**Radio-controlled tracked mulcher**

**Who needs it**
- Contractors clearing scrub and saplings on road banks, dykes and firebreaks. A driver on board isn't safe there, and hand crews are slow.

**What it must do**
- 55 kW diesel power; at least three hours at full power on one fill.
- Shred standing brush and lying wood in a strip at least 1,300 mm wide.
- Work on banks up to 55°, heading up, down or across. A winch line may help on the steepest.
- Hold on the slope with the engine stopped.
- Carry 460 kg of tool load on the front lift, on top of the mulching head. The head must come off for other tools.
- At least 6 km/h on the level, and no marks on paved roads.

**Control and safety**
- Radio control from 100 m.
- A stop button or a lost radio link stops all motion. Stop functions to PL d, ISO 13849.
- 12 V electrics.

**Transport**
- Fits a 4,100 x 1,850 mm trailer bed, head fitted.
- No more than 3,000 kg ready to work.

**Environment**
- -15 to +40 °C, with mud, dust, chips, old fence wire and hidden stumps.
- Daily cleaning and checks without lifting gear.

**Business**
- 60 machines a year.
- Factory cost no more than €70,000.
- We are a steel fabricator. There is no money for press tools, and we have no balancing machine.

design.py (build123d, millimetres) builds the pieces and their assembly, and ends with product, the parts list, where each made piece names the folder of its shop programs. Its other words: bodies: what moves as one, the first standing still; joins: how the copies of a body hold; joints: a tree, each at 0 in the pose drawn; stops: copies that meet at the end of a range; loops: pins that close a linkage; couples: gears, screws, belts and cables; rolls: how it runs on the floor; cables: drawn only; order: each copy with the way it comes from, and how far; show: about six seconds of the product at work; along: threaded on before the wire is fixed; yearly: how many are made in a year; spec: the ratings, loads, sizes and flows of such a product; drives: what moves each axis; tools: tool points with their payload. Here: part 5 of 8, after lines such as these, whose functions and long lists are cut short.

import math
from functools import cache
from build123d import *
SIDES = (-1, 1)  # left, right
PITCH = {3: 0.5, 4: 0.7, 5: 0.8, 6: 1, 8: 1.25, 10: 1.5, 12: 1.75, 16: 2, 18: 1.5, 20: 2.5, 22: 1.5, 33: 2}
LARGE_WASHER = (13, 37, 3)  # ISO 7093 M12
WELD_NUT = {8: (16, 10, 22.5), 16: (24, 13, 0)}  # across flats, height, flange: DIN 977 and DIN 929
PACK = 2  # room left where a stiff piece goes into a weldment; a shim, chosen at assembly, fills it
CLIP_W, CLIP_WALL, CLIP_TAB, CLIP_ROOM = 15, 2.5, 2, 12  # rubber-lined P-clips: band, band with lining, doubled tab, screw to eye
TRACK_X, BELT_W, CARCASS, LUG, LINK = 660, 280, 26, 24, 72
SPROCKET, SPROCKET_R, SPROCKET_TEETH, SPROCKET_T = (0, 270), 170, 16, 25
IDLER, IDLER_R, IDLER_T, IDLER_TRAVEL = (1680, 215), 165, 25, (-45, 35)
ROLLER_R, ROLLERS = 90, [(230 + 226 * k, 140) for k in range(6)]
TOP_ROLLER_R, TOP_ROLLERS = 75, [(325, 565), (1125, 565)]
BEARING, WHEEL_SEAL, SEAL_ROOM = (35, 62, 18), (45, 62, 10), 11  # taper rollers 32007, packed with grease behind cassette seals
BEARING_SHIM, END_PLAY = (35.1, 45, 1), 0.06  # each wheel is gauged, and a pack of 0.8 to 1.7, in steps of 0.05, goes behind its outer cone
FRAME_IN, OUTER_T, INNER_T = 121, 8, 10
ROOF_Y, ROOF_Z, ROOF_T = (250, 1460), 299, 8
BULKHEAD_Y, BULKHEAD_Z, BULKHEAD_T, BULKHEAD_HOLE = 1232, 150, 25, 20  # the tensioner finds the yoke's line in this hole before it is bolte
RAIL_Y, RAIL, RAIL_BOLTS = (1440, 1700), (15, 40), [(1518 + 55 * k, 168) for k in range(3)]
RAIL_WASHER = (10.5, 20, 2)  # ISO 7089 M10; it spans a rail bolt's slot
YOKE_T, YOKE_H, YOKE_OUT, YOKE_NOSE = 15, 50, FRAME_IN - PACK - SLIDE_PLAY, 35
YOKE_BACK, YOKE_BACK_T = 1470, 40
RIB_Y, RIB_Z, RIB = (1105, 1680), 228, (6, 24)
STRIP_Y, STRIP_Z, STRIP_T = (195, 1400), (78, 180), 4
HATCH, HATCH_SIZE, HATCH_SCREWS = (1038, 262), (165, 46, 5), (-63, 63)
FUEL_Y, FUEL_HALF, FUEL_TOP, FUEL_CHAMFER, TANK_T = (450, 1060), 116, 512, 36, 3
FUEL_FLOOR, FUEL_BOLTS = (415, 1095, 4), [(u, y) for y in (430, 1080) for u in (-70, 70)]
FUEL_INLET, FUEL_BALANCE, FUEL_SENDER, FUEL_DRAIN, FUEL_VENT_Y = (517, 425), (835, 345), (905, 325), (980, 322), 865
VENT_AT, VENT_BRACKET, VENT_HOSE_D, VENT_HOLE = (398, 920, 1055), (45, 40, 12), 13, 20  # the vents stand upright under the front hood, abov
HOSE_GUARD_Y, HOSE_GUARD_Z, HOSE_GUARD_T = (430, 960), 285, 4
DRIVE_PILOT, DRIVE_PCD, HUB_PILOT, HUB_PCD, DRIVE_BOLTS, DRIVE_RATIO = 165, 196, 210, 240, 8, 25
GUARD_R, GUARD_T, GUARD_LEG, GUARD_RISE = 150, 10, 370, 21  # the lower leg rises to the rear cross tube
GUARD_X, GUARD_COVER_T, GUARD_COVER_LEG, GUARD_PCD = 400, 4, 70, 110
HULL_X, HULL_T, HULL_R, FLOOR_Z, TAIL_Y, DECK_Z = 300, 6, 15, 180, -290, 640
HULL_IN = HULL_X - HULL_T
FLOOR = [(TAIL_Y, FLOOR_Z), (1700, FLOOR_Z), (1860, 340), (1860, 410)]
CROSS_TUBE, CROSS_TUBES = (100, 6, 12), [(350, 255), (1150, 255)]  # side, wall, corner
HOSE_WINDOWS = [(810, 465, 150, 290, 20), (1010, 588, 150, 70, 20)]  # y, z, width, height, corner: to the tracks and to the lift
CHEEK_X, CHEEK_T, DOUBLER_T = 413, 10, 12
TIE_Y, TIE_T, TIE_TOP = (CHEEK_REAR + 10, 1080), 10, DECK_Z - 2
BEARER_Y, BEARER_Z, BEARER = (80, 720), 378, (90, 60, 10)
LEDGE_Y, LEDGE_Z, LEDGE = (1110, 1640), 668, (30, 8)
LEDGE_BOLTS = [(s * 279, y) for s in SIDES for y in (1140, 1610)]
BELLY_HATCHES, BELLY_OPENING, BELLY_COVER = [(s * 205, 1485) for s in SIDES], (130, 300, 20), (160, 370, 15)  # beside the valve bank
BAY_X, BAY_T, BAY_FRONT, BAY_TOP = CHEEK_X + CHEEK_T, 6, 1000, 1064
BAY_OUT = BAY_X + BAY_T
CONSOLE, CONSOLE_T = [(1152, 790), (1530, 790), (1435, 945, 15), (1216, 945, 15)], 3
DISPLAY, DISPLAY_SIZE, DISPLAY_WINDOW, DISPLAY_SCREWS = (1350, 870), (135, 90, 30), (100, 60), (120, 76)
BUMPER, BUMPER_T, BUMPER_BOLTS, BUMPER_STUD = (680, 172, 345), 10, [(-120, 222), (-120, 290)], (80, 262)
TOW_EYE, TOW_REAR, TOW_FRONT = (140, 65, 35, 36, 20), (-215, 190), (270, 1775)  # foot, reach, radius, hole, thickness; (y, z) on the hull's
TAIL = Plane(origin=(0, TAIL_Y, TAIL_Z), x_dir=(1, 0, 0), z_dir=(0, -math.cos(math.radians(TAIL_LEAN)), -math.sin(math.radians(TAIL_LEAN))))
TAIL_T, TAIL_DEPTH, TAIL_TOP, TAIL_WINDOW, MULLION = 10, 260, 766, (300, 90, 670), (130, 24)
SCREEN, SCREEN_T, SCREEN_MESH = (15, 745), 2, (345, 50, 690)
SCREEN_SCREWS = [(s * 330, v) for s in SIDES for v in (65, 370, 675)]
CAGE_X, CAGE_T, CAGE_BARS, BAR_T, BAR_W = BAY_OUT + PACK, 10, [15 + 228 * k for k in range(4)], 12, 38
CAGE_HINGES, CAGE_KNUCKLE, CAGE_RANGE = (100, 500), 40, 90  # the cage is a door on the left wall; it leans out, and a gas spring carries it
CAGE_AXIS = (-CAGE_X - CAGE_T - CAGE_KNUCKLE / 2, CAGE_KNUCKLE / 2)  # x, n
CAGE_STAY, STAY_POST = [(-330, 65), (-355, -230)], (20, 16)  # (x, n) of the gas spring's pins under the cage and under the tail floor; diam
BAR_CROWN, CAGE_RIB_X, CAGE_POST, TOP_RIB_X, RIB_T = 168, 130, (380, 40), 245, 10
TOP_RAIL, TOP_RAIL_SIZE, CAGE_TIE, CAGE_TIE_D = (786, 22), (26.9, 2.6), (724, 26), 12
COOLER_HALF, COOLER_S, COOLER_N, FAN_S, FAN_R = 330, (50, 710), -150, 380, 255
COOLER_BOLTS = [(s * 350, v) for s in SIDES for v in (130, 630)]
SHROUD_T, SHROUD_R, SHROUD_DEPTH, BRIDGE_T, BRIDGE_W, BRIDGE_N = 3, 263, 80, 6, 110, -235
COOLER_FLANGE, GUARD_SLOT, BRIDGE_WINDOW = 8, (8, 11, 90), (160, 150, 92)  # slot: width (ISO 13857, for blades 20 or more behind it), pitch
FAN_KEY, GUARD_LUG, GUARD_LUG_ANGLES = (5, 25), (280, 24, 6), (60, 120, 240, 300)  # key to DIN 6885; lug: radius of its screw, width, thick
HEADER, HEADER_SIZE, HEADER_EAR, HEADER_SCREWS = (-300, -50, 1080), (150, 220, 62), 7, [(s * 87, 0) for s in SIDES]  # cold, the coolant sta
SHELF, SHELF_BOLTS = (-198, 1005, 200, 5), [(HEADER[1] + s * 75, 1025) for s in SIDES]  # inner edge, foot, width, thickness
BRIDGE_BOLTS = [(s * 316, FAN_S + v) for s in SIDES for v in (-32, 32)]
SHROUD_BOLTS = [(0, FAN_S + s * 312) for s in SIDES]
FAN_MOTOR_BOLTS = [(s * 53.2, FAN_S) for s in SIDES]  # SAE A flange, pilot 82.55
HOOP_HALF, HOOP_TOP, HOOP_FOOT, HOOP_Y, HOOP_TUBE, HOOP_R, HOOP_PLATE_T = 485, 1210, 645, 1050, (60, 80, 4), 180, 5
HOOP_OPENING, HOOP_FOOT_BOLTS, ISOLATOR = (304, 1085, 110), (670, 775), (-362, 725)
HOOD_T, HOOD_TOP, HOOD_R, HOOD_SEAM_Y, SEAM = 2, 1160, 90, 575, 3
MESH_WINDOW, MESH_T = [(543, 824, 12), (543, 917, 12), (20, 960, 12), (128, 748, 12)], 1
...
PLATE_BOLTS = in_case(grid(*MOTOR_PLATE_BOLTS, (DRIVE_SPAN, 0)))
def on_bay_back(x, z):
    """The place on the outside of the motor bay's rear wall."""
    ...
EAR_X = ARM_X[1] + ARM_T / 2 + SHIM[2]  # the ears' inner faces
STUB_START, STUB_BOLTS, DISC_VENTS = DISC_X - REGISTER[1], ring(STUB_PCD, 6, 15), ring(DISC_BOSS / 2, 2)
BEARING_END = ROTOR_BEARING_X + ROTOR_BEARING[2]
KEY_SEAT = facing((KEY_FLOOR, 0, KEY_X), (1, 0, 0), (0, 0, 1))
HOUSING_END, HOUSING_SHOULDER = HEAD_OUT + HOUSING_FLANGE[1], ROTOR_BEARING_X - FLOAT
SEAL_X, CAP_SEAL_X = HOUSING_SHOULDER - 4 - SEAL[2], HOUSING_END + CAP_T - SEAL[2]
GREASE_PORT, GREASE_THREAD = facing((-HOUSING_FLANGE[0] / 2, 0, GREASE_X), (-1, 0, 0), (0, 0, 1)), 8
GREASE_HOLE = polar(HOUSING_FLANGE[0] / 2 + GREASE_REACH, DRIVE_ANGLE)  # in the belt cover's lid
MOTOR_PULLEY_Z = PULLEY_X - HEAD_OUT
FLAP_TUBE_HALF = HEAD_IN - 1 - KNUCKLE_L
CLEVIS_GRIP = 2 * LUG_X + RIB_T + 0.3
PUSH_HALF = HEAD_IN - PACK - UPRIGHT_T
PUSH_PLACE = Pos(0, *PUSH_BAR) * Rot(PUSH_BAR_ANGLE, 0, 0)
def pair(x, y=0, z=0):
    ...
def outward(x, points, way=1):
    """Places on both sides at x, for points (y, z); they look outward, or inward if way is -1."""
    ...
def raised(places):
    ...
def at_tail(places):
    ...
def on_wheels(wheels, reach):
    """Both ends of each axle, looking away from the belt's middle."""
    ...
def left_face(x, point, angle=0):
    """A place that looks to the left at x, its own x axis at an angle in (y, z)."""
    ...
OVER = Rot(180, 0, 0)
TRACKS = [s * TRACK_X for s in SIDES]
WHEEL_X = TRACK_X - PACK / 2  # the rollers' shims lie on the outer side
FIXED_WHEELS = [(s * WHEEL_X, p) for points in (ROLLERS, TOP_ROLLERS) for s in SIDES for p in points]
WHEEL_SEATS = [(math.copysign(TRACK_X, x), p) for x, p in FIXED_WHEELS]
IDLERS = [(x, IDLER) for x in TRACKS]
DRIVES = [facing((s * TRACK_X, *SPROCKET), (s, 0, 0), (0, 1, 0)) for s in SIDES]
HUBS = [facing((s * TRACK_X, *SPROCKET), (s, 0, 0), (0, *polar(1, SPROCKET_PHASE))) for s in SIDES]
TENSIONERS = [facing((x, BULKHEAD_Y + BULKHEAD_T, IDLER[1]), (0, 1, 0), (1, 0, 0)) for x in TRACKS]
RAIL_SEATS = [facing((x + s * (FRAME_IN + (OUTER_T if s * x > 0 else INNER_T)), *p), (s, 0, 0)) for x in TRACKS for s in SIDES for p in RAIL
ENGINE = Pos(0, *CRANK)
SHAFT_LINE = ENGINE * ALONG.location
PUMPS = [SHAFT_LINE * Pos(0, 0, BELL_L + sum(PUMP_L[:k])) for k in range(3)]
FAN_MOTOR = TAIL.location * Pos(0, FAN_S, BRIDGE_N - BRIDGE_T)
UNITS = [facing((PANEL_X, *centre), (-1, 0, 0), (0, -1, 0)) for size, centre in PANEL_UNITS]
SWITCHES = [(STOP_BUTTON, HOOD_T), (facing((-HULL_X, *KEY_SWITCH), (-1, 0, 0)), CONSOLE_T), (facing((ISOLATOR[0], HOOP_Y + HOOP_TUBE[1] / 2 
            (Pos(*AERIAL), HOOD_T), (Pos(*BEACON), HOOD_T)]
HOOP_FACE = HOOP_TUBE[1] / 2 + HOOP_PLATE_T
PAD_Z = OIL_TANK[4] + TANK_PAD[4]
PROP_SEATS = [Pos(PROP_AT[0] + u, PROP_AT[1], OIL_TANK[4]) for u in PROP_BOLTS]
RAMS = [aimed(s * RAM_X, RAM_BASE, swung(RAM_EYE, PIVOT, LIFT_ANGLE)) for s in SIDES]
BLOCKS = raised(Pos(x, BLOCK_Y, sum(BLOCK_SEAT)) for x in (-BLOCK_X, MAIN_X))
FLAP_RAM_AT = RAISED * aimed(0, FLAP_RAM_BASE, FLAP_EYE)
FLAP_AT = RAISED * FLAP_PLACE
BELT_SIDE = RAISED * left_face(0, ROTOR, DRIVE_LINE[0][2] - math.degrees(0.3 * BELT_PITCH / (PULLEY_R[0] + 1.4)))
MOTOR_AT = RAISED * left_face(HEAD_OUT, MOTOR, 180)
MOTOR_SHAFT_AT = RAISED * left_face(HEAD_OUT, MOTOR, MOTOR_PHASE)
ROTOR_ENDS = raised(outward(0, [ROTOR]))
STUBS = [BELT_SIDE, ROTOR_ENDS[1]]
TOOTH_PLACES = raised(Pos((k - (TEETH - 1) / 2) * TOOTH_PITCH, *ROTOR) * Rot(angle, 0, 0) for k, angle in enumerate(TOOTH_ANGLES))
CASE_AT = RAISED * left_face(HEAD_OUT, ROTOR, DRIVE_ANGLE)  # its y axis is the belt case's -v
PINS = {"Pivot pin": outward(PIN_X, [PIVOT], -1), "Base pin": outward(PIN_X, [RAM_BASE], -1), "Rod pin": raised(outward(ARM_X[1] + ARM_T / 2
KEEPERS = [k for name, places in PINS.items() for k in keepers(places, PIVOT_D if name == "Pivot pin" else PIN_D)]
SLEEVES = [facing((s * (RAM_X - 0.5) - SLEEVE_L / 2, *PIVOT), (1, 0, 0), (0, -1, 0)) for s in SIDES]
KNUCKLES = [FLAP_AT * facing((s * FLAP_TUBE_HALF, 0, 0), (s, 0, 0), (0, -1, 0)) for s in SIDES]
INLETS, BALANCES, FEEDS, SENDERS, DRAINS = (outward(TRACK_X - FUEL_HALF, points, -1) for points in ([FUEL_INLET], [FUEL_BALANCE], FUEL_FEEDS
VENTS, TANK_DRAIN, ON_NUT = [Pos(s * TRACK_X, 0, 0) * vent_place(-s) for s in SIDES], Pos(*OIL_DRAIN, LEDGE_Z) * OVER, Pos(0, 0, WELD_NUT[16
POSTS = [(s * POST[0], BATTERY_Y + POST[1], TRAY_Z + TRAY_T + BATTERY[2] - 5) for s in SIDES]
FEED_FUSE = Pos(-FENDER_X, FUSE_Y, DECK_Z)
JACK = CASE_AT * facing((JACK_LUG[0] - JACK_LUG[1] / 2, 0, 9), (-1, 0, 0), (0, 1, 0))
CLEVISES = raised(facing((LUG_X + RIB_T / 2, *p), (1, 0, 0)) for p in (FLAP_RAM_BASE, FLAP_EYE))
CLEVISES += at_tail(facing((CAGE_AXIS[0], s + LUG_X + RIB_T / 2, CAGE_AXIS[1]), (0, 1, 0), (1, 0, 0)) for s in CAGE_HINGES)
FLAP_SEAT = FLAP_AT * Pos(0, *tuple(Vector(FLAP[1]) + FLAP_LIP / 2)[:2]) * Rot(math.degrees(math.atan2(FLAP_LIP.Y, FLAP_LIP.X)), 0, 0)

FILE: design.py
DRAW_LATCHES = LATCHES + outward(NOSE_X + HOOD_T, [NOSE_LATCH])
WINGS = [facing((s * (HOOD_X + HOOD_T), *HANDLE), (s, 0, 0), (0, 1, 0)) for s in SIDES]
STRIKERS = outward(BAY_X, [HOOD_STRIKER], -1) + outward(HULL_X, [NOSE_STRIKER])
STRUT_LUGS = [facing((x + math.copysign(PIVOT_SCREW[3], x) * (s < 0), *p), (s * x, 0, 0), way)  # the screw on a hood goes in from inside, the one on the hull from outside
              for x, pins, ways in ((HOOD_STRUT_X, HOOD_STRUT, ((0, 0, -1), (0, 0, 1))), (NOSE_STRUT_X, NOSE_STRUT, (-NOSE_FRONT.z_dir, (0, 0, 1)))) for s, p, way in zip(SIDES, pins, ways)]
STRUTS = [aimed(x + math.copysign(PIVOT_SCREW[3] / 2, x), *pins) for x, pins in ((HOOD_STRUT_X, HOOD_STRUT), (NOSE_STRUT_X, NOSE_STRUT))]
HEADER_AT = Pos(*HEADER)
GUARD_LUGS = at_tail(Pos(0, FAN_S, BRIDGE_N + HOOD_T) * Rot(0, 0, angle) for angle in GUARD_LUG_ANGLES)
BAY_MOUTH = RAISED * Pos(*MOTOR_BAY_MOUTH[:2], MOTOR_BAY[2][1] + MOTOR_BAY_T)
STAY_PINS = at_tail(facing((x, -STAY_POST[1], n), (0, -1, 0)) for x, n in CAGE_STAY)
STAY_AT = facing((STAY_PINS[1] * Pos(0, 0, GUIDE_SCREW[3] / 2)).position, STAY_PINS[0].position - STAY_PINS[1].position, TAIL.y_dir)
HORN_FOOT = (SILENCER_FEET[0][0] - 2 * FENDER_X, SILENCER_FEET[0][1])  # both fenders have the silencer's holes
HORN_AT = Pos(*HORN_FOOT, DECK_Z)
RAM_SEATS = [p * Rot(0, 0, 90 - 90 * s) for s, p in zip(SIDES, pair(RAM_X, RAM_CLAMP[0], RAM_SEAT_Z))]
COIL_CLIPS = [p * Pos(COIL_CLIP_X, 0, 0) * Rot(0, 0, 180) for p in RAM_SEATS]
CLAMPS = [CLAMP_SEAT * Pos(x, 0, 0) * OVER for x in (MAIN_CLAMP_X, *(-x for x in SERVICE_CLAMP_X))] + RAM_SEATS
BELLY_FIXINGS = [(x + u, y + v) for x, y in BELLY_HATCHES for u, v in BELLY_BOLTS]


def block_ports(which, ports, way):
    return [BLOCKS[which] * facing((x, way * BLOCK[1] / 2, z), (0, way, 0), (0, 0, 1)) for x, z, d in ports]


AT = {
    # Hull
    "Hull floor": [Pos()],
    "Hull side": pair(HULL_X - HULL_T / 2),
    "Nose plate": [Pos()],
    "Hull doubler": pair(HULL_IN - DOUBLER_T / 2),
    "Cross tube": [Pos(0, *p) for p in CROSS_TUBES],
    "Lift cheek": pair(CHEEK_X + CHEEK_T / 2),
    "Cheek tie": pair((HULL_X + CHEEK_X) / 2, sum(TIE_Y) / 2, TIE_TOP - TIE_T / 2),
    "Clamp seat": [CLAMP_SEAT * p * Rot(0, 0, 90 - 90 * s) for s, p in zip(SIDES, pair(CLAMP_SEAT_X))],
    "Ram hose seat": RAM_SEATS,
    "Main clamp": CLAMPS[:1],
    "Service clamp": CLAMPS[1:],
    "Main clamp bolt": [CLAMPS[0] * Pos(0, 0, MAIN_CLAMP[1] + CLAMP_COVER)],
    "Service clamp bolt": [p * Pos(0, 0, SERVICE_CLAMP[1] + CLAMP_COVER) for p in CLAMPS[1:]],
    "Drain clip": [DRAIN_CLIP],
    "Cable clip": CABLE_CLIPS,
    "Coil clip": COIL_CLIPS,
    "Clip screw, thread lock": [p * Pos(0, 0, CLIP_TAB) for p in (DRAIN_CLIP, *CABLE_CLIPS, *COIL_CLIPS)],
    "Tow eye": [facing((s * HULL_X, *TOW_REAR), (s, 0, 0), (0, 0, 1)) for s in SIDES]
    + [facing((s * TOW_FRONT[0], TOW_FRONT[1], FLOOR_Z + TOW_FRONT[1] - FLOOR[1][0]), (0, 1, -1), (1, 0, 0)) for s in SIDES],
    "Engine bearer": [Pos(s * HULL_IN, sum(BEARER_Y) / 2, BEARER_Z) * Rot(0, 0, 90 + 90 * s) * OVER for s in SIDES],
    "Tank ledge": pair(HULL_IN - LEDGE[0] / 2, sum(LEDGE_Y) / 2, LEDGE_Z - LEDGE[1] / 2),
    "Mount pad": pair(CRADLE_X, CRADLE_Y, PAD_TOP),
    "Hose guard": pair((HULL_X + FRAME_X) / 2, sum(HOSE_GUARD_Y) / 2, HOSE_GUARD_Z),
    "Console left": [Pos(CONSOLE_T / 2 - HULL_X, 0, 0)],
    "Console right": [Pos(HULL_X - CONSOLE_T / 2, 0, 0)],
    "Fender": pair(FENDER_X),
    "Tail floor": [TAIL.location],
    "Bay wall": pair(BAY_X + BAY_T / 2),
    "Tail wall": [TAIL.location],
    "Weld nut M8": [Pos(*p, DECK_Z - HULL_T) * OVER for p in (HORN_FOOT, *SILENCER_FEET)] + raised(facing((x, HEAD_BACK + SHELL_T, SKIRT_BOLT_Z), (0, 1, 0), (1, 0, 0)) for x in BLADE_BOLTS)
    + [Pos(*p, TRAY_Z) for p in BELLY_FIXINGS],
    "Belly cover": [Pos(*p, FLOOR_Z) for p in BELLY_HATCHES],
    "Belly bolt": [Pos(*p, FLOOR_Z - HULL_T) * OVER for p in BELLY_FIXINGS],
    "Track window trim": outward(HULL_X - HULL_T / 2, [HOSE_WINDOWS[0][:2]]),
    "Lift window trim": outward(HULL_X - HULL_T / 2, [HOSE_WINDOWS[1][:2]]),
    "Fender trim": pair(FENDER_X, FENDER_SLOT[0], DECK_Z - HULL_T / 2)[:1],
    # Track units
    "Frame inner plate": pair(FRAME_X + INNER_T / 2),
    "Frame outer plate": pair(TRACK_X + FRAME_IN + OUTER_T / 2),
    "Frame roof": pair(TRACK_X, 0, ROOF_Z),
    "Frame bulkhead": pair(TRACK_X, BULKHEAD_Y),
    "Frame arch": [Pos(x, y + s * (CROSS_TUBE[0] - CROSS_TUBE[1]) / 2, 0) for x in TRACKS for y, z in CROSS_TUBES for s in SIDES],
    "Axle saddle": [facing((x + s * FRAME_IN, *p), (-s, 0, 0), (0, 0, 1 if p in ROLLERS else -1)) for x, p in WHEEL_SEATS for s in SIDES]
    + [facing((x + s * IDLER_END, *p), (-s, 0, 0), (0, -1, 0)) for x, p in IDLERS for s in SIDES],
    "Upper rail": [Pos(x + s * (FRAME_IN - RAIL[0] / 2), RAIL_MID[0], IDLER[1] + RAIL_MID[1]) for x in TRACKS for s in SIDES],
    "Wear rail": [Pos(x + s * (FRAME_IN - PACK - RAIL[0] / 2), RAIL_MID[0], IDLER[1] - RAIL_MID[1]) for x in TRACKS for s in SIDES],
    "Slide liner": [Pos(x + s * (FRAME_IN - PACK / 2), 0, 0) for x in TRACKS for s in SIDES],
    "Rail washer": RAIL_SEATS,
    "Rail bolt": [p * Pos(0, 0, RAIL_WASHER[2]) for p in RAIL_SEATS],
    "Frame rib": pair(TRACK_X + FRAME_IN + OUTER_T + RIB[0] / 2, sum(RIB_Y) / 2, RIB_Z),
    "Roller strip": pair(TRACK_X + FRAME_IN + OUTER_T + STRIP_T / 2),
    "Frame hatch": pair(TRACK_X + FRAME_IN + OUTER_T + HATCH_SIZE[2] / 2, *HATCH),
    "Hatch screw": outward(TRACK_X + FRAME_IN + OUTER_T + HATCH_SIZE[2], [(HATCH[0] + u, HATCH[1]) for u in HATCH_SCREWS]),
    "Tensioner barrel": TENSIONERS,
    "Tensioner rod": TENSIONERS,
    "Tensioner washer": [p * Pos(0, 0, -BULKHEAD_T) * OVER for p in TENSIONERS],
    "Tensioner bolt": [p * Pos(0, 0, -BULKHEAD_T - TENSIONER_WASHER[2]) * OVER for p in TENSIONERS],
    "Yoke back": pair(TRACK_X, YOKE_BACK, IDLER[1]),
    "Yoke leg": [facing((x + s * YOKE_OUT, *IDLER), (s, 0, 0), (0, 0, -s)) for x in TRACKS for s in SIDES],
    "Idler wheel": outward(TRACK_X, [IDLER]),
    "Idler hub": outward(TRACK_X, [IDLER]),
    "Idler axle": outward(TRACK_X, [IDLER]),
    "Idler screw": on_wheels(IDLERS, YOKE_OUT - 0.1),
    "Track roller": outward(WHEEL_X, ROLLERS),
    "Top roller": outward(WHEEL_X, TOP_ROLLERS),
    "Roller axle": outward(WHEEL_X, ROLLERS) + outward(WHEEL_X, TOP_ROLLERS),
    "Bearing inner ring": on_wheels(FIXED_WHEELS, ROLLER_CONE) + on_wheels(IDLERS, IDLER_CONE),
    "Bearing outer ring": on_wheels(FIXED_WHEELS, ROLLER_END - WHEEL_SEAT) + on_wheels(IDLERS, HUB_END - WHEEL_SEAT),
    "Bearing shim": [p for x, points in ((WHEEL_X + ROLLER_CONE, ROLLERS), (WHEEL_X + ROLLER_CONE, TOP_ROLLERS), (TRACK_X + IDLER_CONE, [IDLER])) for p in outward(x - BEARING_SHIM[2], points)],
    "Wheel seal": on_wheels(FIXED_WHEELS, ROLLER_END - WHEEL_SEAL[2]) + on_wheels(IDLERS, HUB_END - WHEEL_SEAL[2]),
    "Collar": on_wheels(FIXED_WHEELS, ROLLER_END),
    "Idler collar": on_wheels(IDLERS, HUB_END),
    "Axle shim": outward(WHEEL_X + AXLE_END, ROLLERS) + outward(WHEEL_X + AXLE_END, TOP_ROLLERS),
    "Roller bolt": [facing((x + s * (FRAME_IN + (OUTER_T + STRIP_T * (p in ROLLERS) if s * x > 0 else INNER_T)), *p), (s, 0, 0)) for x, p in WHEEL_SEATS for s in SIDES],
    "Drive case": DRIVES,
    "Drive rotor": DRIVES,
    "Drive hub": HUBS,
    "Drive bolt": [d * Pos(*p, -FRAME_IN - INNER_T) * OVER for d in DRIVES for p in ring(DRIVE_PCD, DRIVE_BOLTS, 22.5)],
    "Sprocket": HUBS,
    "Sprocket bolt": [h * Pos(*p, SPROCKET_T / 2) for h in HUBS for p in ring(HUB_PCD, DRIVE_BOLTS)],
    "Motor cover": pair(GUARD_X + GUARD_COVER_T / 2, *SPROCKET),
    "Motor guard": pair((GUARD_X + GUARD_COVER_T + FRAME_X) / 2, *SPROCKET),
    "Guard side": pair(GUARD_X + GUARD_COVER_T - GUARD_T / 2),
    "Guard bolt": outward(GUARD_X, ring(GUARD_PCD, 3, 60, SPROCKET), -1),
    "Fuel floor": pair(TRACK_X, 0, ROOF_Z),
    "Fuel shell left": [Pos(-TRACK_X, 0, 0)],
    "Fuel shell right": [Pos(TRACK_X, 0, 0)],
    "Fuel end": [Pos(x, y - s * 5, 0) for x in TRACKS for s, y in zip(SIDES, FUEL_Y)],
    "Filler nipple": INLETS[:1],
    "Return nipple": INLETS[1:] + VENTS,
    "Weld nut M16": [*FEEDS[:2], DRAINS[0], SENDERS[0], *FEEDS[2:], DRAINS[1], TANK_DRAIN],
    "Fuel pickup": [p * ON_NUT for p in FEEDS],
    "Vent bracket": [p * Rot(0, 0, 90 - 90 * s) for s, p in zip(SIDES, pair(*VENT_AT))],
    "Tank vent": pair(*VENT_AT),
    "Vent grommet": pair(FENDER_X, FUEL_VENT_Y, DECK_Z),
    "Fuel sender": [SENDERS[0] * ON_NUT],
    "Drain valve": [p * ON_NUT for p in (*DRAINS, TANK_DRAIN)],
    "Fuel tank bolt": [Pos(x + u, y, FUEL_BOTTOM) for x in TRACKS for u, y in FUEL_BOLTS],
    "Track": pair(TRACK_X),
    # Power pack
    "Engine mount": [Pos(x, CRANK[0] + y, BEARER_Z) for x, y in ENGINE_FEET] + pair(CRADLE_X, CRADLE_Y, PAD_TOP),
    "Mount bolt": [Pos(*p, BEARER_Z + 4) for p in MOUNT_BOLTS] + [p for v in MOUNT_HOLES for p in pair(CRADLE_X, CRADLE_Y + v, PAD_TOP + 4)],
    "Engine": [ENGINE],
    "Engine bolt": [ENGINE * Pos(*p, FOOT_Z + 12) for p in ENGINE_FEET] + pair(CRADLE_X, CRADLE_Y, PAD_TOP + MOUNT_H + CRADLE[3]),
    "Coupling": [SHAFT_LINE * Pos(0, 0, -25)],
    "Coupling bolt": [SHAFT_LINE * Pos(*p, -15) for p in FLYWHEEL_BOLTS],
    "Bell housing": [SHAFT_LINE],
    "Bell bolt": [SHAFT_LINE * Pos(*p, 12) for p in BELL_BOLTS],
    "Travel pump": PUMPS[:1],
    "Tool pump": PUMPS[1:2],
    "Gear pump": PUMPS[2:],
    "Pump bolt": [p * Pos(x, 0, 14) for p in PUMPS for x in PUMP_BOLTS],
    "Pump cradle": [Pos(0, CRADLE_Y, PAD_TOP + MOUNT_H)],
    "Cradle bolt": [Pos(x, CRADLE_Y, CRANK[1] - PUMP_BELLY - CRADLE[3]) * OVER for x in CRADLE_BOLTS],
    "Air cleaner": [ENGINE * Pos(0, *AIR_PAD)],
    "Air cleaner bolt": [ENGINE * Pos(*p, AIR_PAD[1] + 5) for p in AIR_BOLTS],
    "Silencer": [Pos()],
    "Silencer bolt": [Pos(*p, DECK_Z + 5) for p in SILENCER_FEET],
    "Tail pipe flange": outward(BAY_OUT, [OVAL])[1:],
    "Tail pipe": outward(BAY_X - 25, [OVAL])[1:],
    "Fuel filler": outward(BAY_OUT, [OVAL])[:1],
    "Cooler": [TAIL.location],
    "Cooler bolt": at_tail(Pos(*p, -TAIL_T - COOLER_FLANGE) * OVER for p in COOLER_BOLTS),
    "Shroud plate": at_tail([Pos(0, 0, COOLER_N)]),
    "Shroud ring": at_tail([Pos(0, FAN_S, COOLER_N - SHROUD_T)]),
    "Shroud bolt": at_tail(Pos(*p, COOLER_N - SHROUD_T) * OVER for p in SHROUD_BOLTS),
    "Fan bridge": at_tail([Pos(0, FAN_S, 0)]),
    "Bridge bolt": at_tail(Pos(*p, COOLER_N - SHROUD_T - BRIDGE_T) * OVER for p in BRIDGE_BOLTS),
    "Fan motor": [FAN_MOTOR],
    "Fan shaft": [FAN_MOTOR],
    "Fan motor bolt": [FAN_MOTOR * Pos(x, 0, -10) * OVER for x, s in FAN_MOTOR_BOLTS],
    "Fan guard": [FAN_MOTOR * Pos(0, 0, BRIDGE_T)],
    "Fan motor nut": [FAN_MOTOR * Pos(x, 0, BRIDGE_T + HOOD_T) for x, s in FAN_MOTOR_BOLTS],
    "Fan": [FAN_MOTOR * Pos(0, 0, 40)],
    "Fan washer": [FAN_MOTOR * Pos(0, 0, 70)],
    "Fan nut": [FAN_MOTOR * Pos(0, 0, 73)],
    "Guard lug": GUARD_LUGS,
    "Guard screw": [p * Pos(GUARD_LUG[0], 0, -HOOD_T) * OVER for p in GUARD_LUGS],
    "Header shelf": [Pos(0, HEADER[1], 0)],
    "Shelf bolt": outward(BAY_X - SHELF[3], SHELF_BOLTS, -1)[:2],
    "Header tank": [HEADER_AT],
    "Header screw": [HEADER_AT * Pos(*p, HEADER_EAR) for p in HEADER_SCREWS],
    # Tanks, valves, electrics
    "Valve bank": [Pos(0, VALVE_BANK_Y, TRAY_Z)],
    "Valve bolt": [Pos(*p, TRAY_Z + 10) for p in VALVE_BOLTS],
    "Accumulator": [facing((x, VALVE_BANK_Y + VALVE_BANK[1] / 2, TRAY_Z + z), (0, 1, 0)) for x, z in ACCUMULATORS],
    "Tank deck": [Pos(0, 0, LEDGE_Z)],
    "Suction nipple": [Pos(*p, LEDGE_Z) * OVER for p in SUCTIONS] + BALANCES,
    "Deck trim": [Pos(*DECK_SLOT[:2], LEDGE_Z + TANK_DECK_T / 2)],
    "Oil shell": [Pos()],
    "Oil end": [Pos(0, OIL_TANK[3] - 5, 0)],
    "Oil back": [Pos(0, OIL_TANK[2] + 5, 0)],
    "Hose nipple": [facing((CASE_RETURN[0], OIL_TANK[2] + 5 - TANK_T / 2, CASE_RETURN[1]), (0, -1, 0))],
    "Tank pad": [Pos(0, 0, OIL_TANK[4])],
    "Suction hood": [Pos(0, 0, TANK_Z)],
    "Suction end": [Pos(SUCTION_HOOD[1] + TANK_T / 2, sum(SUCTION_HOOD[2:4]) / 2, TANK_Z + SUCTION_HOOD[4] / 2)],
    "Suction baffle": [Pos(SUCTION_HOOD[0] - TANK_T / 2, (sum(SUCTION_HOOD[2:4]) + SUCTION_MOUTH) / 2, TANK_Z + SUCTION_HOOD[4] / 2)],
    "Lift prop": [Pos(*PROP_AT, OIL_TANK[4] + STAY_POST[1])],
    "Prop bolt": [p * Pos(0, 0, STAY_POST[1] + PROP[3]) for p in PROP_SEATS],
    "Return filter": [Pos(*FILTER_AT, PAD_Z)],
    "Breather": [Pos(*BREATHER_AT, PAD_Z)],

    "Pad bolt": [Pos(*p, PAD_Z + 8) for p in PAD_BOLTS],
    "Deck bolt": [Pos(*p, TANK_Z) for p in LEDGE_BOLTS],
    "Electrics panel": [Pos()],
    "Panel bolt": [Pos(*p, TANK_Z + PANEL_T) for p in PANEL_BOLTS],
    "Relay box": UNITS[:1],
    "Controller": UNITS[1:2],
    "Receiver": UNITS[2:],
    "Unit screw": [facing((PANEL_X - 6, *p), (-1, 0, 0)) for p in UNIT_SCREWS],
    "Relay board": [UNITS[0] * Pos(0, 0, BOARD_Z)],
    "Board screw": [UNITS[0] * Pos(*p, BOARD_Z + BOARD[2]) for p in grid(*BOARD_HOLES)],
    "Gland": [UNITS[0] * p for p in GLANDS],
    "Relay box lid": [UNITS[0] * Pos(0, 0, RELAY_BOX[2])],
    "Lid screw": [UNITS[0] * Pos(*p, RELAY_BOX[2] + 4) for p in LID_SCREWS],
    "Display": [facing((CONSOLE_T - HULL_X, *DISPLAY), (-1, 0, 0), (0, -1, 0))],
    "Display screw": [facing((-HULL_X, *p), (-1, 0, 0)) for p in grid(*DISPLAY_SCREWS, DISPLAY)],
    "Stop button": [SWITCHES[0][0]],
    "Key switch": [SWITCHES[1][0]],
    "Isolator": [SWITCHES[2][0]],
    "Aerial": [SWITCHES[3][0]],
    "Beacon": [SWITCHES[4][0]],
    "Horn": [HORN_AT],
    "Horn bolt": [HORN_AT * Pos(0, 0, 3)],
    "Ring nut": [p * Pos(0, 0, -t) * OVER for p, t in SWITCHES],
    "Battery tray": [Pos()],
    "Battery stop": [Pos(0, BATTERY_Y + s * (BATTERY[1] + BATTERY_STOP[1]) / 2, TRAY_Z + TRAY_T + BATTERY_STOP[2] / 2) for s in SIDES],
    "Battery": [Pos(0, BATTERY_Y, TRAY_Z + TRAY_T)],
    "Battery fuse": [Pos(*POSTS[0])],
    "Feed fuse": [FEED_FUSE],
    "Fuse screw": [FEED_FUSE * Pos(u, 0, 4) for u in FUSE_SCREWS],
    "Battery strap": [Pos(0, BATTERY_Y, TRAY_Z + TRAY_T)],
    "Strap bolt": [Pos(*p, TRAY_Z + TRAY_T + STRAP_DRAW + 3) for p in STRAP_BOLTS],
    "Tray bolt": [Pos(*p, FLOOR_Z) * OVER for p in TRAY_BOLTS],
    "Guide screw": [Pos(*p, TRAY_Z) for p in TRAY_GUIDES],
    "Bumper": [Pos(0, TAIL_Y, 0)],
    "Bumper bolt": [facing((x, TAIL_Y - BUMPER_T, z), (0, -1, 0)) for x, z in BUMPER_BOLTS],
    "Bumper nut": [facing((x, TAIL_Y + TRAY_T, z), (0, 1, 0)) for x, z in BUMPER_BOLTS],
    "Stud nut": [facing((BUMPER_STUD[0], TAIL_Y + TRAY_T, BUMPER_STUD[1]), (0, 1, 0))],
    "Stud washer": [facing((BUMPER_STUD[0], TAIL_Y - BUMPER_T, BUMPER_STUD[1]), (0, -1, 0))],
    "Bumper stud": [facing((BUMPER_STUD[0], TAIL_Y - BUMPER_T - 3, BUMPER_STUD[1]), (0, -1, 0))],
    # Hoop, hoods, cage
    "Hoop tube": [Pos(0, HOOP_Y, 0)],
    "Hoop sleeve": [facing((x, HOOP_Y - HOOP_TUBE[1] / 2, z), (0, 1, 0)) for x, z in HOOP_BOLTS],
    "Foot sleeve": outward(HOOP_HALF - HOOP_TUBE[0], [(HOOP_Y, z) for z in HOOP_FOOT_BOLTS]),
    "Hoop plate": [Pos(0, HOOP_Y + s * (HOOP_FACE - HOOP_PLATE_T / 2), 0) for s in SIDES],
    "Hoop bolt": [facing((x, HOOP_Y + HOOP_FACE, z), (0, 1, 0)) for x, z in HOOP_BOLTS],
    "Hoop nut": [facing((x, HOOP_Y - HOOP_FACE, z), (0, -1, 0)) for x, z in HOOP_BOLTS],
    "Hoop shim": [facing((s * BAY_X, HOOP_Y, sum(HOOP_FOOT_BOLTS) / 2), (s, 0, 0), (0, 0, 1)) for s in SIDES],
    "Hoop foot bolt": outward(CHEEK_X, [(HOOP_Y, z) for z in HOOP_FOOT_BOLTS], -1),
    "Hoop foot nut": outward(HOOP_HALF, [(HOOP_Y, z) for z in HOOP_FOOT_BOLTS]),
    "Side mesh": pair(BAY_X - MESH_T / 2),
    "Side panel": pair(BAY_OUT + HOOD_T / 2),
    "Panel screw": outward(BAY_OUT + HOOD_T, PANEL_SCREWS),
    "Mesh nut": outward(BAY_X - MESH_T, PANEL_SCREWS, -1),
    "Front hood": [Pos()],
    "Engine hood": [Pos()],
    "Cooler hood": [Pos()],
    "Hood screw": outward(BAY_OUT + HOOD_T, FRONT_HOOD_SCREWS + COOLER_HOOD_SCREWS + OVAL_FIXINGS),
    "Hinge base": HINGES,
    "Hinge leaf": HINGES,
    "Hinge screw": [p * Pos(0, 0, 3) for places in HINGE_FIXINGS for p in places],
    "Hinge nut": [p * Pos(0, 0, -HOOD_T) * OVER for places in HINGE_FIXINGS for p in places],
    "Hood handle": outward(HOOD_X + HOOD_T, [HANDLE]),
    "Handle wing": WINGS,
    "Handle cam": WINGS,
    "Cam screw": [p * Pos(0, 0, CAM_SEAT - HANDLE_CAM[2]) * OVER for p in WINGS],
    "Handle screw": outward(HOOD_X + HOOD_T + 6, HOOD_HANDLE_SCREWS),
    "Handle nut": outward(HOOD_X, HOOD_HANDLE_SCREWS, -1),
    "Striker": STRIKERS,
    "Striker screw": [p * Pos(u, 0, STRIKER[2]) for p in STRIKERS for u in STRIKER_SCREWS],
    "Strut lug": STRUT_LUGS + [CLIP_LUG],
    "Pivot screw": STRUT_LUGS + outward(HULL_X, [NOSE_PIVOT]),
    "Hood strut tube": STRUTS[:1],
    "Hood strut rod": STRUTS[:1],
    "Nose strut tube": STRUTS[1:],
    "Nose strut rod": STRUTS[1:],
    "Hood latch": DRAW_LATCHES,
    "Latch hook": DRAW_LATCHES,
    "Latch screw": [p * Pos(u, 0, 3) for p in DRAW_LATCHES for u in LATCH_SCREWS],
    "Latch nut": [p * Pos(u, 0, -HOOD_T) * OVER for p in DRAW_LATCHES for u in LATCH_SCREWS],
    "Nose hood fore": [Pos()],
    "Nose hood aft": [Pos()],
    "Nose face": [NOSE_FRONT.location],
    "Nose lip": [NOSE_FRONT.location * Pos(0, 14, -2)],
    "Screen": [TAIL.location],
    "Screen mesh": at_tail([Pos(0, 0, SCREEN_T)]),
    "Screen screw": at_tail(Pos(*p, SCREEN_T + MESH_T) for p in SCREEN_SCREWS),
    "Screen nut": at_tail(Pos(*p, 0) * OVER for p in SCREEN_SCREWS),
    "Cage side": at_tail(pair(CAGE_X + CAGE_T / 2)),
    "Cage bar": at_tail(Pos(0, s, 0) for s in CAGE_BARS),
    "Cage rib": at_tail(p for a, b in zip(CAGE_BARS, CAGE_BARS[1:]) for x, n in ((CAGE_RIB_X, bow(CAGE_RIB_X) - 14), CAGE_POST) for p in pair(x, (a + b) / 2, n)),
    "Top rib middle": [TAIL.location],
    "Top rib outer": at_tail(pair(TOP_RIB_X)),
    "Top rail": at_tail([facing((-CAGE_X, *TOP_RAIL), (1, 0, 0))]),
    "Cage tie": at_tail([facing((0, *CAGE_TIE), (1, 0, 0))]),
    "Cage knuckle": at_tail(Pos(CAGE_AXIS[0], s - PACK / 2, CAGE_AXIS[1]) for s in CAGE_HINGES),
    "Cage lug": at_tail(Pos(CAGE_AXIS[0], s + way * LUG_X, CAGE_AXIS[1]) for s in CAGE_HINGES for way in SIDES),
    "Stay post": [STAY_PINS[1] * Pos(0, 0, -STAY_POST[1]), *PROP_SEATS],
    "Cage stud": [STAY_PINS[0] * Pos(0, 0, BAR_T / 2 - CAGE_BARS[0] - STAY_POST[1])],
    "Stay screw": STAY_PINS,
    "Cage stay tube": [STAY_AT],
    "Cage stay rod": [STAY_AT],
    # Lift
    "Cross member": [RAISED],
    "Inner arm": raised(pair(ARM_X[0])),
    "Outer arm": raised(pair(ARM_X[1])),
    "Arm web": raised(pair(sum(ARM_X) / 2)),
    "Pivot sleeve": SLEEVES,
    "Grease nipple": [p * facing((SLEEVE_D / 2, 0, SLEEVE_L / 2), (1, 0, 0)) for p in SLEEVES] + [p * facing((FLAP_TUBE[0] / 2, 0, KNUCKLE_NIPPLE), (1, 0, 0)) for p in KNUCKLES],
    "Pivot bush": [facing((s * (RAM_X - 0.5) + u * (SLEEVE_L / 2 - BUSH_L), *PIVOT), (u, 0, 0)) for s in SIDES for u in SIDES],
    "Block seat": [BLOCKS[0] * Pos(0, 0, -BLOCK_SEAT[1])],
    "Main seat": [BLOCKS[1] * Pos(0, 0, -BLOCK_SEAT[1])],
    "Service block": BLOCKS[:1],
    "Main block": BLOCKS[1:],
    "Block bolt": [BLOCKS[0] * Pos(u, 0, BLOCK[2]) for u in BLOCK_BOLTS],
    "Main bolt": [BLOCKS[1] * Pos(u, 0, MAIN_BLOCK[2]) for u in MAIN_BOLTS],
    "Service coupler": block_ports(0, SERVICE_PORTS, 1) + block_ports(1, MAIN_PORTS[2:], 1),
    "Service adaptor": block_ports(0, SERVICE_PORTS, -1) + block_ports(1, MAIN_PORTS[2:], -1),
    "Main coupler": block_ports(1, MAIN_PORTS[:2], 1),
    "Main adaptor": block_ports(1, MAIN_PORTS[:2], -1),
    "Lift barrel": RAMS,
    "Lift rod": [p * Pos(0, 0, RAM_LENGTHS[1]) for p in RAMS],
    **PINS,
    "Keeper": KEEPERS,
    "Keeper bolt": [k * Pos(u, 0, KEEPER[2]) for k in KEEPERS for u in KEEPER_SCREWS],
    # Head
    "Head hood": [RAISED],
    "Head shell": [RAISED],
    "Head web": raised(pair(LUG_X) + pair(EAR_X + EAR_T / 2)),
    "Head side left": raised(pair(HEAD_IN + HEAD_T / 2)[:1]),
    "Head side right": raised(pair(HEAD_IN + HEAD_T / 2)[1:]),
    "Side rim": raised([Pos(HEAD_OUT, 0, 0)]),
    **{name: raised(pair(HEAD_OUT + SIDE_RIB[0] / 2, y, z)) for name, (y, z, length) in zip(("Upper side rib", "Lower side rib"), SIDE_RIBS)},
    "Side bolt": raised(outward(HEAD_OUT, SIDE_BOLTS) + outward(HEAD_IN - PACK, [KNEE_BOLT])),
    "Motor bay": [RAISED],
    "Motor bay end": raised([Pos(MOTOR_BAY_X - MOTOR_BAY_T, 0, 0)]),
    "Bay rib": raised([on_bay_back(*BAY_RIB[:2]) * Pos(0, 0, BAY_RIB[4] / 2)]),
    "Bay plug": raised(on_bay_back(*p) for p in MOTOR_BAY_EYES),
    "Bay cover": [BAY_MOUTH],
    "Bay frame": [BAY_MOUTH * Pos(0, 0, SKIRT_T)],
    "Bay screw": [BAY_MOUTH * Pos(*p, SKIRT_T + BAY_FRAME_T) for p in grid(*BAY_SCREWS)],
    "Hose post": raised([Pos(*HOSE_POST[:2], 0)]),
    "Lifting lug": raised([*pair(EAR_X + EAR_T / 2, SLING_Y, HEAD_DECK), Pos(*LIFTING_LUG, MOTOR_BAY[2][1] + MOTOR_BAY_T)]),
    "Hitch ear": raised(pair(EAR_X + EAR_T / 2)),
    "Hitch shim": raised(pair(EAR_X - SHIM[2] / 2)),
    "Hitch plate": [RAISED],
    "Hitch hook": raised(pair(HOOK_X)),
    "Ear guide": raised(Pos(s * EAR_X, EAR[0][0], EAR_GUIDE_Z) * Rot(0, 90 - 90 * s, 0) for s in SIDES),
    "Hitch bolt": raised(outward(EAR_X + EAR_T, EAR_BOLTS)),
    "Hitch nut": raised(outward(ARM_X[1] - ARM_T / 2, EAR_BOLTS, -1)),
    "Ram lug": raised(pair(LUG_X, FLAP_RAM_BASE[0])),
    "Jack lug": [CASE_AT * Pos(JACK_LUG[0], 0, 0)],
    "Jack screw": [CASE_AT * facing((DRIVE_SPAN - MOTOR_PLATE[0] / 2 - 50, 0, 9), (-1, 0, 0), (0, 1, 0))],
    "Jack nut": [JACK],
    "Cover post": [CASE_AT * Pos(*p, 0) for p in COVER_POSTS],
    "Counter blade": raised([Pos(0, HEAD_HOOD[0][0], 0)]),
    "Blade bolt": raised(facing((x, HEAD_HOOD[0][0] - HEAD_HOOD_T, BLADE_BOLT_Z), (0, -1, 0)) for x in BLADE_BOLTS),
    "Skirt": raised([Pos(0, HEAD_BACK, 0)]),
    "Skirt bar": raised([Pos(0, HEAD_BACK - SKIRT_T, 0)]),
    "Skirt bolt": raised(facing((x, HEAD_BACK - SKIRT_T - SKIRT_BAR[1], SKIRT_BOLT_Z), (0, -1, 0)) for x in BLADE_BOLTS),
    "Skid plate": raised(pair(HEAD_OUT + SKID_T / 2)),
    "Skid sole": raised(pair(HEAD_IN - 4 + SKID_W / 2)),
    "Skid bolt": raised(outward(HEAD_OUT + SKID_T, SKID_BOLTS)),
    "Rotor tube": raised([facing((-ROTOR_HALF, *ROTOR), (1, 0, 0), (0, 1, 0))]),
    "Rotor disc": [p * Pos(0, 0, DISC_X) for p in STUBS],
    "Balance weight": [p * Pos(0, 0, WEIGHT_X) * Rot(0, 0, angle) for p in STUBS for angle in (0, 180)],
    "Drive stub": STUBS[:1],
    "Free stub": STUBS[1:],
    "Stub bolt": [p * Pos(*q, STUB_START + STUB_FLANGE) for p in STUBS for q in STUB_BOLTS],
    "Tooth holder": TOOTH_PLACES,
    "Tooth": TOOTH_PLACES,
    "Tooth bolt": [p * facing((0, -HOLDER[4][0], TOOTH_BOLT_R), (0, -1, 0), (1, 0, 0)) for p in TOOTH_PLACES],
    "Bearing housing": ROTOR_ENDS,
    "Bearing nipple": [p * GREASE_PORT for p in ROTOR_ENDS],
    "Wrap ring": [p * Pos(0, 0, HEAD_IN) for p in ROTOR_ENDS],
    "Shaft seal": [p * Pos(0, 0, SEAL_X) for p in ROTOR_ENDS] + [ROTOR_ENDS[0] * Pos(0, 0, CAP_SEAL_X)],
    "Rotor bearing inner ring": [p * Pos(0, 0, ROTOR_BEARING_X) for p in ROTOR_ENDS],
    "Locating ring": [ROTOR_ENDS[0] * Pos(0, 0, HOUSING_SHOULDER)],
    "Fixed cap": ROTOR_ENDS[:1],
    "Floating cap": ROTOR_ENDS[1:],
    "Housing bolt": raised(outward(HOUSING_END + CAP_T, HOUSING_BOLTS)),
    "Stub spacer": [BELT_SIDE * Pos(0, 0, BEARING_END)],
    "Pulley key": [BELT_SIDE * KEY_SEAT],
    "Rotor pulley": [BELT_SIDE * Pos(0, 0, PULLEY_X)],
    "End washer": [BELT_SIDE * Pos(0, 0, PULLEY_X + PULLEY_HUB), ROTOR_ENDS[1] * Pos(0, 0, BEARING_END), MOTOR_SHAFT_AT * Pos(0, 0, MOTOR_PULLEY_Z + PULLEY_HUB)],
    "Motor plate": [CASE_AT * Pos(DRIVE_SPAN, 0, 0)],
    "Motor plate washer": raised(left_face(HEAD_OUT + MOTOR_PLATE[2], p) for p in PLATE_BOLTS),  # they span the plate's slots
    "Motor plate bolt": raised(left_face(HEAD_OUT + MOTOR_PLATE[2] + LARGE_WASHER[2], p) for p in PLATE_BOLTS),
    "Head motor": [MOTOR_AT],
    "Head motor shaft": [MOTOR_SHAFT_AT],
    "Motor bolt": [MOTOR_AT * Pos(*p, MOTOR_PLATE[2]) for p in ring(MOTOR_PCD, 4, 45)],
    "Motor pulley": [MOTOR_SHAFT_AT * Pos(0, 0, MOTOR_PULLEY_Z)],
    "Drive belt": raised([Pos(-PULLEY_X - PULLEY_BOSS - PULLEY_W / 2, 0, 0)]),
    "Cover lid": [CASE_AT * Pos(0, 0, COVER_DEPTH)],
    "Cover plug": [CASE_AT * Pos(*GREASE_HOLE, COVER_DEPTH + COVER_T)],
    "Cover rim": [CASE_AT * Pos(0, 0, 0.5), CASE_AT * Pos(DRIVE_SPAN, 0, 0.5) * Rot(0, 0, 180)],
    "Cover bolt": [CASE_AT * Pos(*p, COVER_DEPTH + COVER_T) for p in COVER_POSTS],
    "Flap tube": [FLAP_AT * facing((-FLAP_TUBE_HALF, 0, 0), (1, 0, 0))],
    "Flap knuckle": KNUCKLES,
    "Flap bush": [FLAP_AT * p for p in outward(HEAD_IN - 1 - BUSH_L, [(0, 0)])],
    "Flap plate": [FLAP_AT],
    "Flap rib": [FLAP_AT * Pos(x, 0, 0) for x in FLAP_RIB_X],
    "Flap lever": [FLAP_AT * p for p in pair(LUG_X)],
    "Flap stop": [FLAP_SEAT * p for p in pair(HEAD_IN - FLAP_STOP[0] / 2, 0, -FLAP_STOP[2] / 2)],
    "Flap barrel": [FLAP_RAM_AT],
    "Flap rod": [FLAP_RAM_AT * Pos(0, 0, FLAP_RAM_LENGTHS[1])],
    "Clevis pin": CLEVISES,
    "Clevis clip": [p * Pos(0, 0, -CLEVIS_GRIP - 1.325) for p in CLEVISES],
    "Upright": raised(pair(PUSH_HALF + UPRIGHT_T / 2)),
    "Upright shim": raised(outward(HEAD_IN - PACK, [[sum(v) / 2 for v in zip(*UPRIGHT_BOLTS)]])),
    "Upright bolt": raised(outward(HEAD_OUT, UPRIGHT_BOLTS)),
    "Push bar": [RAISED * PUSH_PLACE],
    "Gusset": [RAISED * PUSH_PLACE * Pos(s * PUSH_HALF, -PUSH_TUBE[0] / 2, 0) * Rot(0, 90 + 90 * s, 0) for s in SIDES],
    "Hose hanger": [RAISED * PUSH_PLACE],
}
AT["Rotor bearing outer ring"] = AT["Rotor bearing inner ring"]
AT["End bolt"] = [p * Pos(0, 0, END_WASHER[1]) for p in AT["End washer"]]

# Hexagon bolts are of class 10.9. All screws and nuts are set with medium threadlocker; those in plastics go in dry.
SCREWS = {
    "Rail bolt": "ISO4017 M10x25", "Hatch screw": "ISO4017 M8x12", "Tensioner bolt": "ISO4017 M16x45", "Idler screw": "ISO10642 M12x35", "Roller bolt": "ISO4017 M12x35",
    "Drive bolt": "ISO4017 M12x25", "Sprocket bolt": "ISO4017 M12x45", "Guard bolt": "ISO4017 M10x20", "Fuel tank bolt": "ISO4017 M8x12", "Mount bolt": "ISO4017 M10x16",
    "Engine bolt": "ISO4017 M12x30", "Coupling bolt": "ISO4017 M10x30", "Bell bolt": "ISO4017 M10x30", "Pump bolt": "ISO4017 M12x30", "Air cleaner bolt": "ISO4017 M8x16",
    "Silencer bolt": "ISO4017 M8x20", "Cooler bolt": "ISO4017 M8x16", "Shroud bolt": "ISO4017 M8x20", "Bridge bolt": "ISO4017 M8x25", "Fan motor bolt": "ISO4017 M10x30", "Fan motor nut": "ISO4032 M10",
    "Fan nut": "ISO4032 M12", "Valve bolt": "ISO4017 M6x16", "Pad bolt": "ISO4017 M8x16", "Deck bolt": "ISO4017 M8x16", "Panel bolt": "ISO4017 M6x12", "Unit screw": "ISO4762 M5x12",
    "Board screw": "ISO7045 M3x8", "Lid screw": "ISO7045 M4x12", "Display screw": "ISO7380 M4x12", "Strap bolt": "ISO7380 M6x10", "Tray bolt": "ISO4017 M8x16", "Bumper bolt": "ISO4017 M10x30",
    "Bumper stud": "ISO4017 M12x35", "Hoop bolt": "ISO4017 M12x110", "Hoop nut": "ISO4032 M12", "Hoop foot bolt": "ISO4017 M16x90", "Panel screw": "ISO7380 M6x16", "Mesh nut": "ISO4032 M6", "Hood screw": "ISO7380 M6x8",
    "Handle screw": "ISO7380 M6x16", "Latch screw": "ISO7380 M6x12", "Latch nut": "ISO4032 M6", "Screen screw": "ISO7380 M6x12", "Screen nut": "ISO4032 M6", "Block bolt": "ISO4762 M8x110",
    "Keeper bolt": "ISO4017 M8x16", "Hitch bolt": "ISO4017 M20x50", "Hitch nut": "ISO4032 M20", "Jack screw": "ISO4017 M8x50", "Blade bolt": "ISO4017 M12x20", "Skirt bolt": "ISO4017 M8x25",
    "Skid bolt": "ISO4017 M12x20", "Tooth bolt": "ISO4017 M16x65", "Housing bolt": "ISO4017 M12x45", "End bolt": "ISO4017 M16x40", "Motor plate bolt": "ISO4017 M12x30", "Motor bolt": "ISO4017 M10x25",
    "Cover bolt": "ISO4017 M10x20", "Upright bolt": "ISO4017 M16x35", "Bumper nut": "ISO4032 M10", "Stud nut": "ISO4032 M12", "Hoop foot nut": "ISO4032 M16", "Jack nut": "ISO4032 M8", "Fuse screw": "ISO4762 M5x10",
    "Belly bolt": "ISO4017 M8x20", "Cradle bolt": "ISO4017 M12x30", "Header screw": "ISO4017 M6x12", "Hinge screw": "ISO7380 M6x12", "Hinge nut": "ISO4032 M6", "Handle nut": "ISO4032 M6",
    "Striker screw": "ISO7380 M6x16", "Cam screw": "ISO7045 M5x8", "Side bolt": "ISO4017 M12x20", "Stub bolt": "ISO4017 M12x35", "Bay screw": "ISO4017 M6x16", "Main bolt": "ISO4762 M8x130",
    "Prop bolt": "ISO4017 M8x16", "Guard screw": "ISO4017 M6x10", "Shelf bolt": "ISO4017 M6x10", "Horn bolt": "ISO4017 M8x20",
    "Main clamp bolt": "ISO4017 M8x55", "Service clamp bolt": "ISO4017 M6x40", "Clip screw, thread lock": "ISO7380 M6x8",
}


def copies(name, piece=None):
    """The copies of a piece; screws and nuts are known by their name."""
    piece = piece or make_screw(SCREWS[name])
    return [place * piece for place in AT[name]]


# What the product is made of


def all_of(*names):
    return [f"{name}-{k + 1}" for name in names for k in range(len(AT[name]))]


def some(name, *numbers):
    return [f"{name}-{k}" for k in numbers]


def half(k, *names):
    """The left (0) or right (1) half of the copies of each piece."""
    return [copy for name in names for count in [len(AT[name]) // 2] for copy in all_of(name)[k * count:(k + 1) * count]]


def ends(wheel, *names):
    """The two copies of each piece that sit on a wheel's axle; the idlers are wheels 16 and 17."""
    return [copy for name in names for copy in some(name, 2 * wheel + 1, 2 * wheel + 2)]


def joined(kind, first, second):
    """Joins two lists of copies, spreading the shorter evenly over the longer."""
    a, b = (all_of(v) if isinstance(v, str) else v for v in (first, second))
    count = max(len(a), len(b))
    return [[a[k * len(a) // count], b[k * len(b) // count], kind] for k in range(count)]


def threads(female=(), male=()):
    return [{"male": is_male, "d": d, "pitch": PITCH[d] if (d, depth) != (16, 4) else 1.5, "from": list(start), "to": list(Vector(start) + Vector(way) * depth)}
            for is_male, group in ((False, female), (True, male)) for d, start, way, depth in group]


def made(material, finish, *names):
    return {name: {"folder": name.lower().replace(" ", "_"), "material": material, "finish": finish} for name in names}


def unit(name, finish, grams, material="cast iron", female=(), male=()):
    return {"bought": name, "finish": finish, "material": material, "grams": grams, **({"threads": threads(female, male)} if female or male else {})}


def spot(place, point=(0, 0, 0)):
    return list((place * Pos(*point)).position)


def head_point(point, x=0):
    return spot(RAISED, (x, *point))


def head_way(*way):
    return list(Vector(0, *polar(way[1], LIFT_ANGLE)) + Vector(0, *polar(way[2], LIFT_ANGLE + 90)) + Vector(way[0], 0, 0))


S355, S235, DC01, WEAR = "structural steel S355", "mild steel S235", "steel DC01", "wear steel 450 HB"
GREY, YELLOW, BLACK, ZINC = "#3b3f45 paint", "#f4c400 paint", "#1e1f22 paint", "zinc steel"
FINAL_DRIVE = "planetary gearbox final drive 25:1, with two-speed 52/30 cc piston motor 350 bar, speed sensor and spring-applied brake"
HEAD_MOTOR = "axial piston motor 37 cc 350 bar 3000 rpm with relief valves"
FAN_DRIVE = "reversible gear motor 8 cc 200 bar, SAE A, with a case drain port in its rear cover"
TAPER, SPHERICAL = "taper roller bearing 32007", "open spherical roller bearing 22210 E, 50 x 90 x 23"
TENSIONER = "single-acting hydraulic cylinder 60/35 x 80, 350 bar"
LIFT_RAM = "double-acting hydraulic cylinder 60/35 x 190, 200 bar, with a load-holding seat valve 12 V 8 W and a lowering restrictor on its base port, and its rod side piped to the valve block"
HINGE, QUARTER_TURN, DRAW_LATCH = "stainless hinge 60 x 80", "quarter-turn latch with detent and wing handle, in a dish 76 x 36", "over-centre draw latch with safety catch"
HOOD_GAS, NOSE_GAS, CAGE_GAS = "gas strut 8/18 x 210, 250 N", "gas strut 8/18 x 180, 150 N", "damped traction gas strut 8/22 x 120, 550 N"
MESH = "woven stainless wire mesh, 2 mm openings, 60% open, as a hemmed panel"
SWITCH_THREAD = [(22, (0, 0, 0), (0, 0, -1), 16)]

PIECES = {
    **made(S355, GREY, "Hull floor", "Hull side", "Nose plate", "Hull doubler", "Cross tube", "Lift cheek", "Cheek tie", "Engine bearer", "Tank ledge", "Console left", "Console right", "Fender",
           "Tail floor", "Bay wall", "Tail wall", "Frame inner plate", "Frame outer plate", "Frame roof", "Frame bulkhead", "Upper rail", "Frame rib", "Motor guard", "Yoke back", "Yoke leg", "Idler wheel", "Idler hub",
           "Bumper", "Hoop tube", "Hoop sleeve", "Foot sleeve", "Hoop plate", "Cage side", "Cage bar", "Cage rib", "Top rib middle", "Top rib outer", "Top rail", "Cage tie", "Cross member", "Inner arm", "Outer arm",
           "Pivot sleeve", "Block seat", "Rotor tube", "Rotor disc", "Balance weight", "Tooth holder", "Upright", "Push bar", "Gusset", "Hose hanger",
           "Mount pad", "Hose guard", "Belly cover", "Frame arch", "Axle saddle", "Cage knuckle", "Cage lug", "Arm web", "Roller strip",
           "Vent bracket", "Wrap ring", "Main seat", "Stay post", "Cage stud", "Tow eye", "Guard side", "Clamp seat", "Ram hose seat"),
    **made(S235, GREY, "Motor cover", "Fuel floor", "Fuel shell left", "Fuel shell right", "Fuel end", "Hose nipple", "Suction nipple", "Tank deck", "Oil shell", "Oil end", "Tank pad",
           "Battery tray", "Battery stop", "Battery strap", "Fan bridge", "Filler nipple", "Return nipple", "Oil back", "Pump cradle", "Strut lug", "Header shelf"),
    **made(S235, "steel", "Suction hood", "Suction end", "Suction baffle"),
    **made(S235, "#c0281e paint", "Lift prop"),
    **made(S235, BLACK, "Guard lug"),
    **made(S235, YELLOW, "Cover lid", "Cover rim", "Bay frame", "Bay rib"),
    **made(S355, YELLOW, "Head hood", "Head shell", "Head side left", "Head side right", "Side rim", "Motor bay", "Motor bay end", "Hose post", "Lifting lug", "Hitch ear", "Hitch plate", "Ram lug", "Jack lug",
           "Cover post", "Flap tube", "Flap knuckle", "Flap plate", "Flap rib", "Flap lever", "Flap stop", "Head web", "Hitch hook", "Ear guide", "Upper side rib", "Lower side rib"),
    **made(DC01, YELLOW, "Side panel", "Front hood", "Engine hood", "Nose hood fore", "Nose hood aft", "Nose lip"),
    **made(DC01, GREY, "Cooler hood", "Screen"),
    **made(DC01, BLACK, "Nose face", "Shroud plate", "Shroud ring", "Fan guard"),
    **made(S235, ZINC, "Frame hatch", "Electrics panel", "Keeper", "Skirt bar", "Motor plate", "Hitch shim", "Axle shim", "Hoop shim", "Upright shim", "Striker"),
    **made("ductile iron", BLACK, "Track roller", "Top roller"),
    **made("steel C45", ZINC, "Roller axle", "Collar", "Idler collar", "Drive stub", "Free stub", "Stub spacer", "Bearing housing", "Fixed cap", "Floating cap", "Main block"),
    **made("alloy steel 42CrMo4", "blackened steel", "Pivot pin", "Base pin", "Rod pin", "Flap pin"),
    **made("alloy steel 42CrMo4", ZINC, "Idler axle", "End washer", "Clevis pin"),
    **made(WEAR, GREY, "Sprocket", "Wear rail", "Counter blade", "Skid plate", "Skid sole"),
    **made("phosphor bronze", "bronze", "Pivot bush", "Flap bush"),
    **made("aluminium 6061-T6", "aluminium", "Service block"),
    **made("stainless steel 304", "stainless steel", "Tail pipe", "Tail pipe flange", "Slide liner"),
    **made("rubber NR", "black rubber", "Skirt", "Bay cover"),
    **made("FR4", "green", "Relay board"),
    **{name: {"bought": size} for name, size in SCREWS.items()},
    "Bearing inner ring": unit(TAPER, "steel", 150, "steel"),
    "Bearing outer ring": unit(TAPER, "steel", 75, "steel"),
    "Bearing shim": unit("shim rings DIN 988 35 x 45, a pack of 1 chosen for the end play", "steel", 5, "steel"),
    "Tensioner washer": {"bought": "ISO7089 M16"},
    "Rail washer": {"bought": "ISO7089 M10"},
    "Motor plate washer": unit("large washer ISO 7093 M12, 300 HV", ZINC, 22, "steel"),
    **{f"Weld nut M{d}": unit(f"hexagon weld nut {standard} M{d}, unplated", "steel", grams, "steel", female=[(d, (0, 0, 0), (0, 0, 1), WELD_NUT[d][1])])
       for standard, d, grams in (("DIN 977", 8, 16), ("DIN 929", 16, 29))},
